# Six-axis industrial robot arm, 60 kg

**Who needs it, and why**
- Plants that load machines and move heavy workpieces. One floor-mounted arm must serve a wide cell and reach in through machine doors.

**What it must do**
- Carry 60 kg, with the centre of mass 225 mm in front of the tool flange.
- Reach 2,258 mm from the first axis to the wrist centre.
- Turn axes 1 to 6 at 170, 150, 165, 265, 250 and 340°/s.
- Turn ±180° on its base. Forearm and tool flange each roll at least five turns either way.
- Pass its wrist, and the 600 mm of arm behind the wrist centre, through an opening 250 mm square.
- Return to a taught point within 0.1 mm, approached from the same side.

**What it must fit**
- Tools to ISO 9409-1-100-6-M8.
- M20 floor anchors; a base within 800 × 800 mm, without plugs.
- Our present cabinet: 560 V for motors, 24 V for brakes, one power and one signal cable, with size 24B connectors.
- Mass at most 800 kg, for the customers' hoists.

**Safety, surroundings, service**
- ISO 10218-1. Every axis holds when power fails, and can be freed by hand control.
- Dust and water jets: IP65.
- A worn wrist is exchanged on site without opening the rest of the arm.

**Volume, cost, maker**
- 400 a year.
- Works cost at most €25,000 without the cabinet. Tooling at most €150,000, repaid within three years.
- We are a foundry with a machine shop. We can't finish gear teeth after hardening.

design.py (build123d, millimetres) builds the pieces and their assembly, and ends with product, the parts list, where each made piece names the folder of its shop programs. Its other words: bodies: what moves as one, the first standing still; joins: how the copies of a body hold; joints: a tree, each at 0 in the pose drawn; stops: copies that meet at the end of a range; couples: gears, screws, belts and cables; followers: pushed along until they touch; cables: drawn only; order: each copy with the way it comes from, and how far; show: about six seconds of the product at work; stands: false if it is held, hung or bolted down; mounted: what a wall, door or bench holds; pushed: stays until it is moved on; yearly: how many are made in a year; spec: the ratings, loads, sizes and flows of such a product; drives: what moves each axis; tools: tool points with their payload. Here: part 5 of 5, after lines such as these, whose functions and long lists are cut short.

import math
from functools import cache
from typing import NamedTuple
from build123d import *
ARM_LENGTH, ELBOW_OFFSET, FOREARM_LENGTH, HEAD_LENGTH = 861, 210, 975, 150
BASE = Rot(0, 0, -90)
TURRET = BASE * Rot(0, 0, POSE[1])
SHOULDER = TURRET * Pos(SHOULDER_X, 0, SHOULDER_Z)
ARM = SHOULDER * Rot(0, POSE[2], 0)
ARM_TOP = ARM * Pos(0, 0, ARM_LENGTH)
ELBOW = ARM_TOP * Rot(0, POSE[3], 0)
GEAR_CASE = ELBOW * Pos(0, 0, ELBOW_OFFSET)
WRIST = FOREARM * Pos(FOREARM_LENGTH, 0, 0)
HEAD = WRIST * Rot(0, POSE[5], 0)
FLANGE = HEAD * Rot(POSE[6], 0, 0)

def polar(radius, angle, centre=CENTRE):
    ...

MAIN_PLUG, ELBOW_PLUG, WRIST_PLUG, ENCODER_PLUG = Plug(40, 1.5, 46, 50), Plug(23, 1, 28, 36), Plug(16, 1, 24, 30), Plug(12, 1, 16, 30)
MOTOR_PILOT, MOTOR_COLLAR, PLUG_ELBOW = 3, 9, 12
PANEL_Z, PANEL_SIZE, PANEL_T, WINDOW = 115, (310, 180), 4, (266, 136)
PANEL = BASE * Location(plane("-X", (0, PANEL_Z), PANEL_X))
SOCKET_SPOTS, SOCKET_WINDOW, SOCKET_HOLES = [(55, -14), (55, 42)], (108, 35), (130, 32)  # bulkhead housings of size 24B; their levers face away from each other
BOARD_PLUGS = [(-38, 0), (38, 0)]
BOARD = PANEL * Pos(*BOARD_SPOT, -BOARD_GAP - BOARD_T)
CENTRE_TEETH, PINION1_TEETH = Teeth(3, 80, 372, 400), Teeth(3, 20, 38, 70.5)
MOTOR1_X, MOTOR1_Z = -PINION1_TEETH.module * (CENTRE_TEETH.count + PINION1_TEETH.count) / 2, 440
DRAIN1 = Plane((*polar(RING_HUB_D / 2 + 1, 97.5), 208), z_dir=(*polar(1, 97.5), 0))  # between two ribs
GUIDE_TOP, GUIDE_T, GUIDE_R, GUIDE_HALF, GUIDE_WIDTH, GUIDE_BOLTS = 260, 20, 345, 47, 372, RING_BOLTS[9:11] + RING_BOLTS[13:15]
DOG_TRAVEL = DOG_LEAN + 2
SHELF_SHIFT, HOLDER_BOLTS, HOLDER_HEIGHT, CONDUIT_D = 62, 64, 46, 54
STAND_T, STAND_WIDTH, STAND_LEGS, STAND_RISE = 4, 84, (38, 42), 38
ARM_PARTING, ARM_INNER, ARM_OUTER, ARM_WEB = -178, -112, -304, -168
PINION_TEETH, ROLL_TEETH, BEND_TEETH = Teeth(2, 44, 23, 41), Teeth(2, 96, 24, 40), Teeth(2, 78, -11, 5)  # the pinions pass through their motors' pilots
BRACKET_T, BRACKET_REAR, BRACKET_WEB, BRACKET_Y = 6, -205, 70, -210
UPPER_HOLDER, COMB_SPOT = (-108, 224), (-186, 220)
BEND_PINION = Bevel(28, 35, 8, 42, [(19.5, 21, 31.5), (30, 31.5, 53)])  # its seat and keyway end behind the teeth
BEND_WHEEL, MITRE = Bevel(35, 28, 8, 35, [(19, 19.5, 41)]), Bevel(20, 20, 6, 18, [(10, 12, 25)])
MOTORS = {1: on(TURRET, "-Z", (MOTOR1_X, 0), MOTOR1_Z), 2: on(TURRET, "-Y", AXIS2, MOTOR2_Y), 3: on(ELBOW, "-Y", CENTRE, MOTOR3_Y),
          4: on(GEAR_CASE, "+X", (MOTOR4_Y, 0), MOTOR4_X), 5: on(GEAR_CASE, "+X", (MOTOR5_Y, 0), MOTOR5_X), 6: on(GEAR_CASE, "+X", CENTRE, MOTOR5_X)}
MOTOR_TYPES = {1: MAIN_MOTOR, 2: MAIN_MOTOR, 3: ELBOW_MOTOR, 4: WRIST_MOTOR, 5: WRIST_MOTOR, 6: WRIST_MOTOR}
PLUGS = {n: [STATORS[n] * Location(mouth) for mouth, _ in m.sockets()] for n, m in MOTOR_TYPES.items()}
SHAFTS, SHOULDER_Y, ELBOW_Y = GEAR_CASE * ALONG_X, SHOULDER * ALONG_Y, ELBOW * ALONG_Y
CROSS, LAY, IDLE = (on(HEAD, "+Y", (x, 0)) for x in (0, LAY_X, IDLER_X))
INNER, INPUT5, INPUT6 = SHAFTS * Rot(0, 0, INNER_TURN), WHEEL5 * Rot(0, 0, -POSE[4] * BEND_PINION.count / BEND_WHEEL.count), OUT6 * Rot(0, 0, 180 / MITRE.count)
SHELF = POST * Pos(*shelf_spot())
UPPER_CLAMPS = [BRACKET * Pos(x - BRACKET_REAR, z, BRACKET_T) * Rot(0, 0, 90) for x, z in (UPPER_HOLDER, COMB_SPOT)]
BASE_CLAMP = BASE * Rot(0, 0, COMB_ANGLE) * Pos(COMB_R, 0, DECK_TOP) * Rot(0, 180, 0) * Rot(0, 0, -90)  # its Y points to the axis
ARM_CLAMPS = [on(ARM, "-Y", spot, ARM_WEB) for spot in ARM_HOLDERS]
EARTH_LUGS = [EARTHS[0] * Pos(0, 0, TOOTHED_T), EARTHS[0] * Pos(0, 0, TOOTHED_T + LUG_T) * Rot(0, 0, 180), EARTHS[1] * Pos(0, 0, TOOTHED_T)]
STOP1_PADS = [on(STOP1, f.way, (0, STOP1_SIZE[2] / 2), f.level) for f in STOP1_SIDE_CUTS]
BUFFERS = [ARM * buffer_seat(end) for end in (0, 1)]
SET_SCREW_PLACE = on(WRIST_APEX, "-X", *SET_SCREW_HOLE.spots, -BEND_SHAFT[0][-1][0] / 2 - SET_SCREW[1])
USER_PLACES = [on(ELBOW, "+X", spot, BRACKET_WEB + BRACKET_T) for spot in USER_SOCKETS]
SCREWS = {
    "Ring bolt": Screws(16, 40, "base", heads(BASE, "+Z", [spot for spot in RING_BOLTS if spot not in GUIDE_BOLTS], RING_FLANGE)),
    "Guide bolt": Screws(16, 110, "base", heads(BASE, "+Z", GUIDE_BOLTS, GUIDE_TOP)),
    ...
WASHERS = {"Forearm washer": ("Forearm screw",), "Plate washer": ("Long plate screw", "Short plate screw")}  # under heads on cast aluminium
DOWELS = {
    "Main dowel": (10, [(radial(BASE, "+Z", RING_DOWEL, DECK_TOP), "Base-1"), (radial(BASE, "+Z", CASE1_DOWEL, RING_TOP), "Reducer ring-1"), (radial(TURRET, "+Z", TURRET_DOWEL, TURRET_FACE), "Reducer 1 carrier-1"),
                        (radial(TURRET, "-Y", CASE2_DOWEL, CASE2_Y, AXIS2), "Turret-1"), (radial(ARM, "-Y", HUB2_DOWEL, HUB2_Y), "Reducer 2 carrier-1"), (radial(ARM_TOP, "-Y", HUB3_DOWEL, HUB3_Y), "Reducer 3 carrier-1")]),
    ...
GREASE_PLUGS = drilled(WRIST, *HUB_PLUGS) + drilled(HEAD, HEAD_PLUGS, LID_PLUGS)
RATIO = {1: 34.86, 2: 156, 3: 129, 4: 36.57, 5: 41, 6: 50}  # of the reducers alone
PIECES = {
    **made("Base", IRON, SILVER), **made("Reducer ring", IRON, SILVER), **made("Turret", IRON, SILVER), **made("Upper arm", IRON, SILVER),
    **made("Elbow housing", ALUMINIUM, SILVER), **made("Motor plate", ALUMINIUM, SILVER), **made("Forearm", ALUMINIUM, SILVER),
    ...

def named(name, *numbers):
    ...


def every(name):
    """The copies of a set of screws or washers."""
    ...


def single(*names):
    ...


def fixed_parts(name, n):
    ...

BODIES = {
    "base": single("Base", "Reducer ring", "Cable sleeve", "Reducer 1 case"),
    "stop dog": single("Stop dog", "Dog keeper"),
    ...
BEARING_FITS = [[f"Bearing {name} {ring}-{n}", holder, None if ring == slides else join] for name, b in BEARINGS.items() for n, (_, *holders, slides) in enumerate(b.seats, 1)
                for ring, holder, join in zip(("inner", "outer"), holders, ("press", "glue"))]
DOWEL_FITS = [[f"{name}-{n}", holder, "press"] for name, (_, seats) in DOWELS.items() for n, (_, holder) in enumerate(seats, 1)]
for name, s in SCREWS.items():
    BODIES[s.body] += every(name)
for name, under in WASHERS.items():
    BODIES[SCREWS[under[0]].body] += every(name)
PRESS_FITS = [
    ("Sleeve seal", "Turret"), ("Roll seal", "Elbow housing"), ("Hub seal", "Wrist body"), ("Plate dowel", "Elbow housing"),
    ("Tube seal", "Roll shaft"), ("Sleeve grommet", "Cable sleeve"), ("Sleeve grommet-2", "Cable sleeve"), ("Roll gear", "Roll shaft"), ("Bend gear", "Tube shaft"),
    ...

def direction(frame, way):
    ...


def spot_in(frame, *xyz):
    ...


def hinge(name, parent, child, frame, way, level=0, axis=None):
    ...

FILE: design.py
JOINTS = [
    hinge("axis 1", "base", "turret", TURRET, "+Z", 280, 1), hinge("axis 2", "turret", "upper arm", SHOULDER, "+Y", -70, 2), hinge("axis 3", "upper arm", "elbow", ARM_TOP, "+Y", -70, 3),
    hinge("axis 4", "elbow", "forearm", GEAR_CASE, "+X", 190, 4), hinge("axis 5", "forearm", "head", WRIST, "+Y", 0, 5), hinge("axis 6", "head", "flange", HEAD, "+X", 125, 6),
    hinge("centre gear", "turret", "centre gear", TURRET, "+Z", 300), hinge("rotor 1", "turret", "rotor 1", MOTORS[1], "-Z"), hinge("rotor 2", "turret", "rotor 2", MOTORS[2], "-Z"),
    hinge("rotor 3", "elbow", "rotor 3", MOTORS[3], "-Z"), hinge("rotor 4", "elbow", "rotor 4", MOTORS[4], "+Z"), hinge("rotor 5", "elbow", "rotor 5", MOTORS[5], "+Z"),
    hinge("roll gear", "elbow", "roll gear", GEAR_CASE, "+X", 57), hinge("tube shaft", "elbow", "tube shaft", GEAR_CASE, "+X", -18), hinge("inner shaft", "elbow", "inner shaft", MOTORS[6], "+Z"),
    hinge("bend input", "forearm", "bend input", WRIST, "+Y", 60), hinge("cross shaft", "head", "cross shaft", CROSS, "+Z", -42), hinge("idler", "head", "idler", IDLE, "+Z", -67),
    hinge("lay shaft", "head", "lay shaft", LAY, "+Z", -42), hinge("turn input", "head", "turn input", HEAD, "+X", 110),
    {"name": "stop dog", "type": "hinge", "on": "base", "moves": "stop dog", "at": spot_in(BASE, 0, 0, GUIDE_TOP), "axis": direction(BASE, "+Z"), "range": [-DOG_TRAVEL, DOG_TRAVEL]},
]


def couple(follows, drive, ratio, follower, driver, unit=False):
    return {"follows": follows, "drive": drive, "ratio": ratio, "between": single(follower, driver), **({"unit": True} if unit else {})}


COUPLES = [
    couple("centre gear", "axis 1", RATIO[1], "Reducer 1 input", "Reducer 1 carrier", True),
    couple("rotor 1", "centre gear", -CENTRE_TEETH.count / PINION1_TEETH.count, "Main pinion", "Centre gear"),
    couple("rotor 2", "axis 2", RATIO[2], "Reducer 2 input", "Reducer 2 carrier", True),
    couple("rotor 3", "axis 3", -RATIO[3], "Reducer 3 input", "Reducer 3 carrier", True),
    couple("roll gear", "axis 4", -RATIO[4], "Reducer 4 input", "Reducer 4 case", True),
    couple("rotor 4", "roll gear", -ROLL_TEETH.count / PINION_TEETH.count, "Wrist pinion", "Roll gear"),
    couple("bend input", "axis 5", RATIO[5], "Reducer 5 input", "Reducer 5 carrier", True),
    couple("tube shaft", "bend input", BEND_WHEEL.count / BEND_PINION.count, "Bend bevel pinion", "Bend bevel wheel"),
    couple("rotor 5", "tube shaft", -BEND_TEETH.count / PINION_TEETH.count, "Wrist pinion-2", "Bend gear"),
    couple("turn input", "axis 6", -RATIO[6], "Reducer 6 input", "Reducer 6 output", True),
    couple("lay shaft", "turn input", 1, "Turn bevel-3", "Turn bevel-4"),
    couple("idler", "lay shaft", -1, "Idler gear", "Head gear-2"),
    couple("cross shaft", "idler", -1, "Head gear", "Idler gear"),
    couple("inner shaft", "cross shaft", -1, "Turn bevel", "Turn bevel-2"),
]


def drive(axis, name, n, rated, peak, speed, **more):
    return {"joint": f"axis {axis}", "by": [f"{name} motor stator-{n}", f"{name} motor rotor-{n}"], "rated": rated, "peak": peak, "speed": speed, "brake": True, **more}


# Whole ratios 139, 156, 129, 80, 91 and 50, at 85% in the main axes and 70 to 80% in the wrist; the current is limited to what the reducers bear.
DRIVES = [drive(1, "Main", 1, 3200, 7800, 170), drive(2, "Main", 2, 3900, 7800, 150), drive(3, "Elbow", 1, 1600, 4000, 165),
          drive(4, "Wrist", 1, 285, 730, 265), drive(5, "Wrist", 2, 245, 610, 250, **{"with": "axis 4"}), drive(6, "Wrist", 3, 120, 245, 340, **{"with": "axis 5"})]


def put(frame, way, travel, *names):
    """One step of the assembly: pieces, sets of screws or groups come in along a direction of a frame."""
    return {"put": [copy for name in names for copy in ([name] if name[0] == "@" else every(name) if name in SCREWS | WASHERS else single(name))], "from": direction(frame, way), "travel": travel}


def steered(frame, moves, *names):
    """A step of several straight moves (way, travel), from the pieces' place outward."""
    return {"put": single(*names), "path": [[travel * share for share in direction(frame, way)] for way, travel in moves]}


def start(*names):
    return {"put": single(*names)}


def group(name, *steps):
    return {"group": name, "steps": list(steps)}


def whole_motor(name, n):
    return [*fixed_parts(name, n), f"{name} motor rotor-{n}"]


def bearing(name, n=1):
    return f"Bearing {name} inner-{n}", f"Bearing {name} outer-{n}"


def cartridge(n, place):
    """Both gears are pressed on at the bench, where the shaft's other end can be backed."""
    return group(f"cartridge {n}", start(f"Cartridge-{n}"), put(place, "-Z", 20, *bearing("6901", 2 * n - 1)), put(place, "+Z", 60, f"Cross shaft-{n}"), put(place, "+Z", 30, *bearing("6901", 2 * n)),
                 put(place, "+Z", 20, f"Turn bevel shim-{n + 1}"), put(place, "+X", 10, f"Bevel key-{n + 1}", f"Head gear key-{n}"), put(place, "+Z", 25, f"Turn bevel-{n + 1}"), put(place, "-Z", 20, f"Head gear-{n}"))


def pin(name, n):
    return put(DOWELS[name][1][n - 1][0], "+Z", 20, f"{name}-{n}")


def one_by_one(name, places, travel=20):
    return [put(place, "+Z", travel, f"{name}-{n}") for n, place in enumerate(places, 1)]


def geared_motor(n):
    """Wrist motor 4 or 5 goes in, and comes out, with its pinion."""
    return group(f"motor {n}", start(*whole_motor("Wrist", n - 3)), put(ELBOW, "+X", 50, f"Wrist pinion-{n - 3}"), put(ELBOW, "+X", 20, f"Wrist pinion washer-{n - 3}"), put(ELBOW, "+X", 30, f"Pinion {n} screw"))


# The wrist is built, shimmed and filled with grease on the bench.
WRIST_ORDER = [
    start("Wrist body"), put(WRIST, "-Y", 30, *bearing("6907")), put(WRIST, "-Y", 15, "Wrist seal-2"), put(WRIST, "+Y", 90, "Hub seal"), pin("Wrist dowel", 2), *one_by_one("Grease plug", GREASE_PLUGS[:2]),
    group("inputs", start("Bend shaft"), put(SHAFTS, "-Z", 55, *bearing("6907", 2)), put(SHAFTS, "+Z", 40, *bearing("6006")),
          group("turn shaft", start("Turn shaft"), put(SHAFTS, "-Z", 40, *bearing("6801"))), put(SHAFTS, "-Z", 130, "@turn shaft"), put(SHAFTS, "+Z", 30, *bearing("6801", 2)), put(SHAFTS, "-Z", 35, "Turn seal"),
          put(SHAFTS, "+Z", 50, "Bend pinion shim", "Mitre spacer"), put(SHAFTS, "+Z", 20, "Turn bevel shim"), put(SHAFTS, "+X", 30, "Front key"), put(INNER, "+X", 30, "Bevel key"),
          put(SHAFTS, "+Z", 50, "Bend bevel pinion"), put(SET_SCREW_PLACE, "+Z", 12, "Pinion set screw"), put(SHAFTS, "+Z", 30, "Turn bevel"), put(SHAFTS, "+Z", 10, "Mitre washer"), put(SHAFTS, "+Z", 20, "Mitre screw")),
    put(WRIST, "-X", 135, "@inputs"), *[put(WRIST, "-X", 45, name) for name in ("Neck shim", "Neck circlip", "Wrist seal")],
    group("head", start("Wrist head"), put(HEAD, "-Y", 40, "Idler pin"), pin("Wrist dowel", 3), pin("Wrist dowel", 4), cartridge(2, LAY), put(HEAD, "-Y", 70, "@cartridge 2"), put(HEAD, "-Y", 40, *every("Trunnion screw")[4:]),
          group("reducer 6", start("Reducer 6 case", "Reducer 6 output", "Reducer 6 input"), put(HEAD, "-X", 40, "Reducer 6 O-ring", "Turn bevel shim-4"),
                put(INPUT6, "+X", 10, "Bevel key-4"), put(HEAD, "-X", 25, "Turn bevel-4"), put(HEAD, "-X", 10, "Mitre washer-2"), put(HEAD, "-X", 20, "Input 6 screw")),
          put(HEAD, "+X", 60, "@reducer 6"), put(HEAD, "+X", 30, "Reducer 6 screw"), put(HEAD, "+Y", 20, *named("Grease plug", 3, 4))),
    put(HEAD, "+X", 160, "@head"),
    group("reducer 5", start("Reducer 5 case", "Reducer 5 carrier", "Reducer 5 input"), put(WRIST, "-Y", 80, "Reducer 5 O-ring", "Bend wheel shim"),
          steered(INPUT5, [("+X", 4), ("-Z", 25)], "Bend key"),
          put(WRIST, "-Y", 30, "Bend bevel wheel"), put(WRIST, "-Y", 10, "Bend wheel washer"), put(WRIST, "-Y", 20, "Bend wheel screw")),
    put(WRIST, "+Y", 110, "@reducer 5"), put(WRIST, "+Y", 90, "Reducer 5 screw"), put(WRIST, "+Y", 20, "Wrist cover"), put(WRIST, "+Y", 40, "Cover screw", *named("Wrist oil plug", 1, 2)),
    cartridge(1, CROSS), put(HEAD, "-Y", 70, "@cartridge 1"), put(HEAD, "-Y", 40, *every("Trunnion screw")[:4]),
    group("idler", start("Idler gear"), put(HEAD, "-Y", 15, *bearing("6901", 5))), put(HEAD, "-Y", 20, "@idler"), put(HEAD, "-Y", 30, "Gear lid"), put(HEAD, "-Y", 50, "Lid screw", *named("Grease plug", 5, 6)),
    group("flange", start("Tool flange"), pin("Wrist dowel", 5)), put(HEAD, "+X", 20, "@flange"), put(HEAD, "+X", 30, "Flange screw"),
]

ORDER = [
    start("Base"), pin("Main dowel", 1),
    group("ring", start("Reducer ring"), group("sleeve", start("Cable sleeve"), put(BASE, "+Z", 280, "Sleeve O-ring")), put(BASE, "-Z", 290, "@sleeve"), put(BASE, "-Z", 30, "Sleeve screw"), put(BASE, "-Z", 20, "Sleeve grommet"),
          put(BASE * Location(DRAIN1), "+Z", 20, "Drain plug"), put(BASE, "-Z", 12, "Toothed washer-2"), put(BASE, "-Z", 12, "Earth lug-3"), put(BASE, "-Z", 20, "Ring earth screw"), pin("Main dowel", 2),
          put(BASE, "-Z", 20, "Cable clamp-3"), put(BASE, "+Z", 50, "Base clamp screw")),
    put(BASE, "+Z", 150, "@ring"), put(BASE, "+Z", 80, "Ring bolt"),
    group("reducer 1", start("Reducer 1 case", "Reducer 1 carrier", "Reducer 1 input"), put(BASE, "-Z", 20, "Reducer 1 O-ring"), put(BASE, "+Z", 20, "Turret O-ring"), pin("Main dowel", 3)),
    put(BASE, "+Z", 250, "@reducer 1"), put(BASE, "+Z", 130, "Reducer 1 bolt"),
    group("dog", start("Stop guide"), put(BASE, "+Z", 30, "Stop dog"), put(BASE, "-Z", 20, "Dog keeper"), put(BASE, "+Z", 100, "Dog screw")),
    put(BASE, "+Z", 50, *named("Guide post", 1, 2, 3, 4)), put(BASE, "+Z", 100, "@dog"), put(BASE, "+Z", 120, "Guide bolt"),
    put(BASE, "+Z", 90, "Centre gear"), put(BASE, "+Z", 50, "Centre gear screw"),
    group("turret", start("Turret"), pin("Main dowel", 4), put(BASE, "-Z", 30, "Stop block"), put(BASE, "-Z", 80, "Stop screw"),
          *one_by_one("Stop pad", STOP1_PADS), *one_by_one("Pad screw", SCREWS["Pad screw"].places, 50)),
    put(BASE, "+Z", 180, "@turret"), put(BASE, "+Z", 70, "Turret bolt"), put(BASE, "+Z", 30, "Sleeve seal", "Turret oil plug", "Sleeve grommet-2"),
    group("motor 1", start(*whole_motor("Main", 1)), put(MOTORS[1], "+Z", 70, "Main pinion"), put(MOTORS[1], "+Z", 10, "Main pinion washer"), put(MOTORS[1], "+Z", 30, "Pinion 1 screw")),
    put(BASE, "+Z", 100, "@motor 1"), put(BASE, "+Z", 260, "Motor 1 screw"),
    group("reducer 2", start("Reducer 2 case", "Reducer 2 carrier"), put(TURRET, "+Y", 30, "Reducer 2 O-ring"), pin("Main dowel", 5)), put(TURRET, "-Y", 160, "@reducer 2"), put(TURRET, "-Y", 90, "Reducer 2 bolt"),
    group("motor 2", start(*whole_motor("Main", 2)), put(MOTORS[2], "+Z", 80, "Reducer 2 input"), put(MOTORS[2], "+Z", 80, "Input 2 screw")),
    put(TURRET, "+Y", 140, "@motor 2"), put(TURRET, "+Y", 260, "Motor 2 screw"), put(TURRET, "+Y", 20, *named("Shoulder oil plug", 1, 2)),
    put(BASE, "+Z", 30, "Transport lug", "Transport lug-2"), put(BASE, "+Z", 40, "Lug screw"),
    group("arm", start("Upper arm"), *one_by_one("Shoulder buffer", BUFFERS), *one_by_one("Shoulder buffer screw", SCREWS["Shoulder buffer screw"].places, 60),
          *[steered(ARM, [("-Y", 2), (out, 240), ("-Y", 160)], f"Conduit holder-{n}") for n, out in ((3, "-Z"), (4, "+Z"))],
          put(ARM, "+Y", 70, "Arm holder screw")),
    put(ARM, "-Y", 120, "@arm"), put(ARM, "-Y", 160, "Shoulder bolt"),
    group("elbow", start("Elbow housing"), pin("Elbow dowel", 1), pin("Elbow dowel", 2),
          group("reducer 3", start("Reducer 3 case", "Reducer 3 carrier"), put(ELBOW, "+Y", 70, "Reducer 3 O-ring"), pin("Main dowel", 6)), put(ELBOW, "-Y", 120, "@reducer 3"), put(ELBOW, "-Y", 50, "Reducer 3 bolt"),
          put(ELBOW, "-Z", 20, "Elbow buffer", "Elbow buffer-2"), put(ELBOW, "-Z", 60, "Elbow buffer screw"), put(ELBOW, "-X", 20, "Plate dowel"), pin("Wrist dowel", 6)),
    put(ELBOW, "+Y", 100, "@elbow"), put(ARM, "-Y", 160, "Elbow bolt"),
    group("motor 3", start(*whole_motor("Elbow", 1)), put(MOTORS[3], "+Z", 80, "Reducer 3 input"), put(MOTORS[3], "+Z", 100, "Input 3 screw")),
    put(ELBOW, "+Y", 150, "@motor 3"), put(ELBOW, "+Y", 260, "Motor 3 screw"), put(ELBOW, "+Y", 20, *named("Reducer 3 oil plug", 1, 2)),
    put(ELBOW, "+X", 30, "Roll seal"), group("reducer 4", start("Reducer 4 case", "Reducer 4 carrier", "Reducer 4 input"), pin("Elbow dowel", 3)), put(ELBOW, "+X", 100, "@reducer 4"), put(ELBOW, "+X", 130, "Reducer 4 bolt"),
    group("roll gear", start("Roll shaft"), put(SHAFTS, "-Z", 45, *bearing("6812")), put(SHAFTS, "+X", 10, "Roll key", "Wheel key"), put(SHAFTS, "-Z", 30, "Roll gear"), put(SHAFTS, "+Z", 40, "Roll O-ring")),
    put(ELBOW, "-X", 240, "@roll gear"), put(ELBOW, "+X", 15, "Roll circlip"),
    group("shafts", start("Tube shaft"), group("inner shaft", start("Inner shaft"), put(SHAFTS, "-Z", 115, *bearing("6702"))), put(SHAFTS, "-Z", 820, "@inner shaft"), put(SHAFTS, "+Z", 80, *bearing("6702", 2)),
          put(SHAFTS, "-Z", 30, "Inner seal"), put(SHAFTS, "+X", 15, "Rear key"), put(INNER, "+X", 15, "Coupling key"), put(SHAFTS, "-Z", 60, "Bend gear"), put(SHAFTS, "-Z", 15, *bearing("6809"))),
    put(ELBOW, "-X", 850, "@shafts"),
    put(ELBOW, "-X", 50, "Motor plate"), put(ELBOW, "-X", 20, "Plate washer", "Drain plug-2"), put(ELBOW, "-X", 80, "Long plate screw", "Short plate screw"),
    # With axis 4 upright the shafts stand on the motor plate, and don't weigh on the tube's seal, which goes on in full view.
    put(ELBOW, "+X", 610, "Tube seal"), put(ELBOW, "+X", 40, "Tube circlip"),
    group("forearm", start("Forearm"), pin("Wrist dowel", 1)), put(ELBOW, "+X", 620, "@forearm"), put(ELBOW, "+X", 20, "Forearm washer"), put(ELBOW, "+X", 60, "Forearm screw"),
    put(ELBOW, "+X", 50, *bearing("6906")), *[put(ELBOW, "+X", 40, name) for name in ("Tube circlip-2", "Neck spacer", "Turn sleeve", "Bend sleeve")],
    geared_motor(4), put(ELBOW, "-X", 80, "@motor 4"), geared_motor(5), put(ELBOW, "-X", 80, "@motor 5"),
    group("motor 6", start(*whole_motor("Wrist", 3)), put(ELBOW, "+X", 50, "Coupling")), put(ELBOW, "-X", 80, "@motor 6"), put(ELBOW, "-X", 260, "Wrist motor screw"),
    group("wrist", *WRIST_ORDER), put(ELBOW, "+X", 40, "@wrist"),
    steered(WRIST, [("+X", 60), ("+Z", 150)], *every("Wrist screw")[:4]), steered(WRIST, [("+X", 60), ("-Z", 60)], *every("Wrist screw")[4:]),
    put(ELBOW, "+Z", 30, "Equipment block", "Equipment block-2", "Elbow oil plug"), put(ELBOW, "+Z", 50, "Block screw"),
    *[put(PLUGS[n][0], "+Z", 12, f"Angled plug-{k}", f"Angled encoder plug-{k}") for k, n in enumerate((4, 5, 6), 1)],
    group("bracket", start("Harness bracket"), put(ELBOW, "-Y", 20, "Conduit holder-2", "Cable clamp"), put(ELBOW, "+Y", 20, "Clamp screw"),
          put(ELBOW, "+X", 25, *named("User socket", 1, 2, 3)), put(ELBOW, "-X", 20, *named("Lock nut", 1, 2, 3))),
    put(ELBOW, "-Y", 130, "@bracket"), put(ELBOW, "-Y", 30, "Bracket screw"),
    group("post", start("Conduit post"), put(BASE, "+Z", 20, "Conduit holder"), put(BASE, "-Z", 22, "Holder screw")), put(BASE, "+Z", 30, "@post"), put(BASE, "+Z", 30, "Post screw"),
    group("stand", start("Harness stand"), put(TURRET, "+Y", 20, "Cable clamp-2"), put(TURRET, "-Y", 20, "Lower clamp screw")), put(BASE, "+Z", 30, "@stand"), put(BASE, "+Z", 70, "Stand screw"),
    *[put(PLUGS[n][0], "+Z", 20, power, f"Encoder plug-{n}") for n, power in enumerate(("Main motor plug-1", "Main motor plug-2", "Motor plug-1"), 1)],
    group("panel", start("Connector panel"), put(PANEL, "+Z", 30, "Base socket", "Base socket-2"), put(PANEL, "+Z", 40, "Socket screw", "Earth screw"),
          *[put(PANEL, "-Z", 16, name) for name in ("Toothed washer", "Earth lug", "Earth lug-2", "Earth nut")],
          group("board", start("Brake board"), put(PANEL, "+Z", 10, *named("Release button", 1, 2, 3, 4, 5, 6)), put(PANEL, "+Z", 10, *named("Board spacer", 1, 2, 3, 4)), put(PANEL, "-Z", 12, "Board screw")),
          put(PANEL, "-Z", 20, "@board"), put(PANEL, "+Z", 15, "Spacer screw"), put(PANEL, "+Z", 10, *named("Button cap", 1, 2, 3, 4, 5, 6))),
    put(PANEL, "+Z", 40, "@panel"), put(PANEL, "+Z", 20, "Panel screw"),
    put(BASE, "+X", 30, "Scale plate"), put(BASE, "+X", 20, "Zero bush"), put(BASE, "+X", 25, "Bush screw"),
    *one_by_one("Scale screw", SCREWS["Scale screw"].places),
]


FRAMES = {"base": BASE, "turret": TURRET, "upper arm": ARM, "elbow": ELBOW}


def via(body, spot, heading=None, frame=None):
    """A point of a cable's way, in the frame of the body that carries it."""
    frame = frame or FRAMES[body]
    return [body, spot_in(frame, *spot), *([list((frame * Pos(Vector(heading).normalized())).position - frame.position)] if heading else [])]


def plugged(axis, k):
    length = MOTOR_TYPES[axis].sockets()[k][1].length
    mouth = ((0, 0, length), (0, 0, -1)) if axis < 4 else ((0, -length, PLUG_ELBOW), (0, 1, 0))
    return via("turret" if axis < 3 else "elbow", *mouth, PLUGS[axis][k])


# The harness's loop under the deck: places and headings of its middle. With the rise it gives 1.3 m between the clamps of base and turret, and 140 degrees of twist a metre
BASE_LOOP = [((-20, -110, 96), (1, -0.45, -0.1)), ((170, 20, 74), (0, 1, 0)), ((85, 180, 66), (-1, 0, 0)), ((0, 95, 66), (0, -1, 0))]

def from_socket(k, across, x, y):
    """From the back of a socket through the clamp under the ring, round the loop, and up through the sleeve and the clamp above it. The lead keeps its place (x, y) in the bundle."""
    u, v = SOCKET_SPOTS[k]
    beside = lambda spot, heading: Vector(spot) + Vector(-heading[1], heading[0]).normalized() * x + Vector(0, 0, y)
    return [via("base", (u + across, v + 6, PANEL_T - 14), (0, 0.35 * (1 - k), -1), PANEL), *[via("base", (x, along, HOLDER_HEIGHT - y), (0, 1, rise), BASE_CLAMP) for along, rise in ((-8, -0.1), (14, 0))],
            *[via("base", beside(spot, heading), heading) for spot, heading in BASE_LOOP], via("base", (x, y, 165), (0, 0, 1)), via("turret", (x, y, MOTOR1_Z + STAND_RISE + 12), (0, 0, 1))]


# The conduit's free loops: places and headings. Each is longer than the longest way across its joint, so nothing is drawn through the arm
SHOULDER_LOOP = [((0, -320, 0), (0.35, 0.1, 1)), ((0, -298, 115), (-0.3, 0.25, 1))]
ELBOW_LOOP = [((14, -249, 670), (0.35, -0.75, 1)), ((136, -330, 895), (0.15, 0.1, 1))]
HARNESS_Y = BRACKET_Y - BRACKET_T - HOLDER_HEIGHT  # the middle of the holder and the clamp on the elbow


def in_conduit(side=0):
    """The conduit's way, or that of a trunk that lies in it so far to one side. It is held on the turret, at both ends of the arm's tunnel, and on the elbow."""
    loop = lambda points: [via("upper arm", (x, y - side, z), heading) for (x, y, z), heading in points]
    return [via("turret", (-262 - side * 0.6, -250 - side * 0.8, 585), (0.85, -0.52, -0.1)), *[via("turret", (-side, y, HOLDER_HEIGHT), (0, -1, 0), SHELF) for y in (26, -26)],
            via("turret", (100, -284 - side, 534), (1, -0.1, -0.2)), *loop(SHOULDER_LOOP), *[via("upper arm", (0, y, HOLDER_HEIGHT + side), (0, 1, 0), clamp) for clamp in ARM_CLAMPS for y in (-26, 26)],
            *loop(ELBOW_LOOP), via("elbow", (24, HARNESS_Y - 21 - side, 202), (-1, 0.5, 0.5)), *[via("elbow", (0, y, HOLDER_HEIGHT + side), (0, 1, 0), UPPER_CLAMPS[0]) for y in (-26, 38 if side else 26)]]


def cable(d, *points, finish="black rubber"):
    return {"d": d, "finish": finish, "through": list(points)}


def through_clamp(across, z):
    """A lead's way through the elbow's cable clamp, so far to the left of its middle."""
    return [via("elbow", (COMB_SPOT[0] + along, HARNESS_Y + across, z), (-1, 0, 0)) for along in (40, -15)]


# The leads of motors 3, 4 and 6 cross the upper arm behind motor 5, and drop only beyond its inner face: the arm stays clear of them with the rear buffer fully squeezed.
CROSSING = -185, ARM_INNER + 12


def elbow_lead(k):
    """From the cable clamp, behind motor 5 and down to motor 3."""
    return [*through_clamp(13 - 13 * k, 201), *[via("elbow", (-268 - 12 * k, y, z), (0, 1, -fall)) for y, z, fall in zip(CROSSING, (182, 172), (0.15, 0.3))],
            via("elbow", (-215, 120, 55 - 36 * k), (0.3, 1, -0.4)), plugged(3, k)]


def wrist_lead(axis, k):
    """From the cable clamp in a half circle to motor 5, or behind it and down to motor 4 or 6."""
    across, level = {4: -12, 6: 0, 5: 12}[axis], 227 - 16 * k
    side = HARNESS_Y + across
    plug = (ELBOW.inverse() * PLUGS[5][k] * Pos(0, -WRIST_PLUG.length, PLUG_ELBOW)).position  # where motor 5's plug takes its lead
    if axis == 5:
        r, fall = (plug.Y - side) / 2, (level - plug.Z) / 3
        way = [via("elbow", (*polar(r, 270 - 60 * n, (plug.X, side + r)), level - n * fall), (*polar(r, 180 - 60 * n), -fall)) for n in (1, 2)]
    else:
        way = [via("elbow", (-276 + across, y, z - 14 * k), (0, 1, -fall)) for y, z, fall in zip(CROSSING, (218, 208), (0.1, 0.2))]
        way.append(via("elbow", (-266, 50, 170 - 12 * k), (0.3, 1, -0.3)) if axis == 4 else via("elbow", (-268 - 4 * k, -52 + 28 * k, 184 - 20 * k), (0.3, 1, -0.7)))
    return [*through_clamp(across, level), via("elbow", (plug.X, side, level), (-1, 0, 0)), *way, plugged(axis, k)]


# Supply, all from the cabinet through the two base sockets:
#   motor phases, 560 V link: 16 A rated and 40 A peak for motors 1 and 2 (4 x 4 mm2), 9 and 24 A for motor 3, 3.5 and 9 A for motors 4 to 6; power socket, power cable or trunk, power plug
#   brakes, 24 V, 0.8 A each: power socket, brake board (for each a blocking diode, a 33 V suppressor that lets it close quickly, and a release button), a pair in each motor's power cable;
#     the buttons' 24 V is live only while the cabinet's key switch is at brake release, or while the arm's battery is plugged into the power socket
#   earth, 6 mm2: power socket, earth screw on the panel, earth screw on the reducer ring, to whose bare faces base and cable sleeve are bolted; and a core in each power cable to its motor's case
#   encoders and winding sensors, 12 V, 0.2 A each: signal socket, encoder cable or signal trunk, encoder plug
#   the tool's signals, 24 V 2 A: signal socket, signal trunk, two user sockets; the third is spare
# The stop buttons are on cabinet and pendant: their two channels make the drives brake the arm and drop the brakes' 24 V, and cut the drives once the brakes have closed (stop category 1).
# The cabinet also holds the fuses, and trips a drive on its motor's current or winding sensor. The encoders count their turns by gears, and keep them when unplugged.
CABLES = [
    cable(CONDUIT_D, *in_conduit(), finish="#232325 plastic"),
    cable(18, *from_socket(0, -22, -16, 8), via("turret", (-20, 98, 578), (-0.2, 1, 0)), via("turret", (-150, 225, 560), (-1, 0, -0.1)), via("turret", (-335, -20, 585), (0, -1, 0.1)), *in_conduit(10)),
    cable(13, *from_socket(1, -22, -14, -13), via("turret", (-18, 88, 598), (-0.2, 1, 0)), via("turret", (-150, 200, 575), (-1, 0, -0.1)), via("turret", (-315, -20, 590), (0, -1, 0.1)), *in_conduit(-10)),
    cable(15, *from_socket(0, 0, 4, -15), via("turret", (0, 70, 630), (0, 1, 0.2)), via("turret", (-66, 222, 630), (-1, 0, 0)), plugged(1, 0)),
    cable(7, *from_socket(1, 0, 4, 0), via("turret", (2, 80, 615), (0, 1, 0.2)), via("turret", (-60, 190, 618), (-1, 0, 0)), plugged(1, 1)),
    cable(15, *from_socket(0, 22, 8, 15), via("turret", (30, 112, 568), (0.5, 1, 0)), plugged(2, 0)),
    cable(7, *from_socket(1, 22, 20, -2), via("turret", (42, 104, 590), (0.5, 1, 0.1)), plugged(2, 1)),
    *[cable((12, 7)[k], *elbow_lead(k)) for k in (0, 1)],
    *[cable((8, 6)[k], *wrist_lead(axis, k)) for axis in (4, 5, 6) for k in (0, 1)],
    *[cable(6, *through_clamp(10 * k - 16, 241), via("elbow", (-240, HARNESS_Y + 14 + 6 * k, 282), (0.3, 0.5, 1)),
            via("elbow", (-150, -186 + 7 * k, 284), (1, 0, 0.3)), via("elbow", (-30, -180 + 9 * k, 322), (1, 0.1, 0.1)), via("elbow", (0, 0, -16), (0, 0, 1), place)) for k, place in enumerate(USER_PLACES[1:])],
    *[cable(6, via("base", (SOCKET_SPOTS[0][0] - 45, SOCKET_SPOTS[0][1] + 8 * k, PANEL_T - 14), (0, 0, -1), PANEL), via("base", (-52 + 38 * k, -2, -90 + 28 * k), (-1, 0, 0), PANEL),
            via("base", (*spot, -12), (0, 0, 1), BOARD)) for k, spot in enumerate(BOARD_PLUGS)],
    cable(5, via("base", (SOCKET_SPOTS[0][0] - 45, SOCKET_SPOTS[0][1] - 10, PANEL_T - 14), (0, 0, -1), PANEL), via("base", (22, -46, -38), (0.8, -0.6, 0), PANEL), via("base", (-20, 0, 3), (1, 0, 0), EARTH_LUGS[0]), finish="#9acd32 plastic"),
    cable(5, via("base", (-20, 0, 3), (-1, 0, 0), EARTH_LUGS[1]), via("base", (-338, 130, 140), (0.6, 0, -1)), via("base", (-230, 118, 122), (1, -0.1, 0.2)),
          via("base", (-20, 0, 3), (1, 0, 0), EARTH_LUGS[2]), finish="#9acd32 plastic"),
]

product = {
    "name": "Six-axis industrial robot arm, 60 kg, 2258 mm",
    "yearly": 400,
    "pieces": PIECES,
    "bodies": BODIES,
    # The faces of motors, motor plate, lid, cover and forearm are sealed with liquid gasket
    "joins": [*[fit for fit in BEARING_FITS if fit[2]], *DOWEL_FITS, *[[*single(*pair), "press"] for pair in PRESS_FITS],
              *[[button, "Brake board-1", "solder"] for button in named("Release button", 1, 2, 3, 4, 5, 6)],
              *[[cap, "Connector panel-1", "glue"] for cap in named("Button cap", 1, 2, 3, 4, 5, 6)]],
    "joints": JOINTS,
    "stops": [{"joint": "stop dog", "at": end, "between": single("Stop dog", "Stop guide")} for end in (-DOG_TRAVEL, DOG_TRAVEL)],
    "followers": [{"joint": "stop dog", "between": single("Stop dog", "Stop pad", "Stop pad-2"), "pushed": True}],
    "couples": COUPLES,
    "drives": DRIVES,
    "tools": [{"on": "Tool flange-1", "at": spot_in(FLANGE, HEAD_LENGTH, 0, 0), "payload_kg": 60}],
    "cables": CABLES,
    "order": ORDER,
    "show": [
        {"move": {"axis 2": 14, "axis 3": -12, "axis 4": -61, "axis 5": 90}, "seconds": 1.2},
        {"move": {"axis 1": -30, "axis 2": -38, "axis 3": -30, "axis 5": 150}, "seconds": 1.2},
        {"move": {"axis 1": -100, "axis 2": -5, "axis 3": -45, "axis 4": 24, "axis 5": 20, "axis 6": 180}, "seconds": 1.4},
        {"move": {"axis 1": 50, "axis 2": -55, "axis 3": 15, "axis 4": -61, "axis 5": 110, "axis 6": -90}, "seconds": 1.6},
        {"move": {"axis 1": 0, "axis 2": 0, "axis 3": 0, "axis 4": 0, "axis 5": 0, "axis 6": 0}, "seconds": 1.2},
    ],
    "stands": False,
    "mounted": ["Base-1"],
    "spec": {"grams": 645000, "mates": [["Tool flange-1", "PCD 100"]],
             # the payload at the wrist's rated 221 N m, and a hand's pull on both ends of the conduit
             "loads": [{"on": "Tool flange-1", "newtons": 590, "way": [0, 0, -1], "at": spot_in(FLANGE, 375, 0, 0)},
                       {"on": "Harness bracket-1", "newtons": 200, "way": direction(ELBOW, "-Y"), "at": spot_in(UPPER_CLAMPS[1])},
                       {"on": "Conduit post-1", "newtons": 200, "way": direction(TURRET, "-Y"), "at": spot_in(SHELF)}]},
}
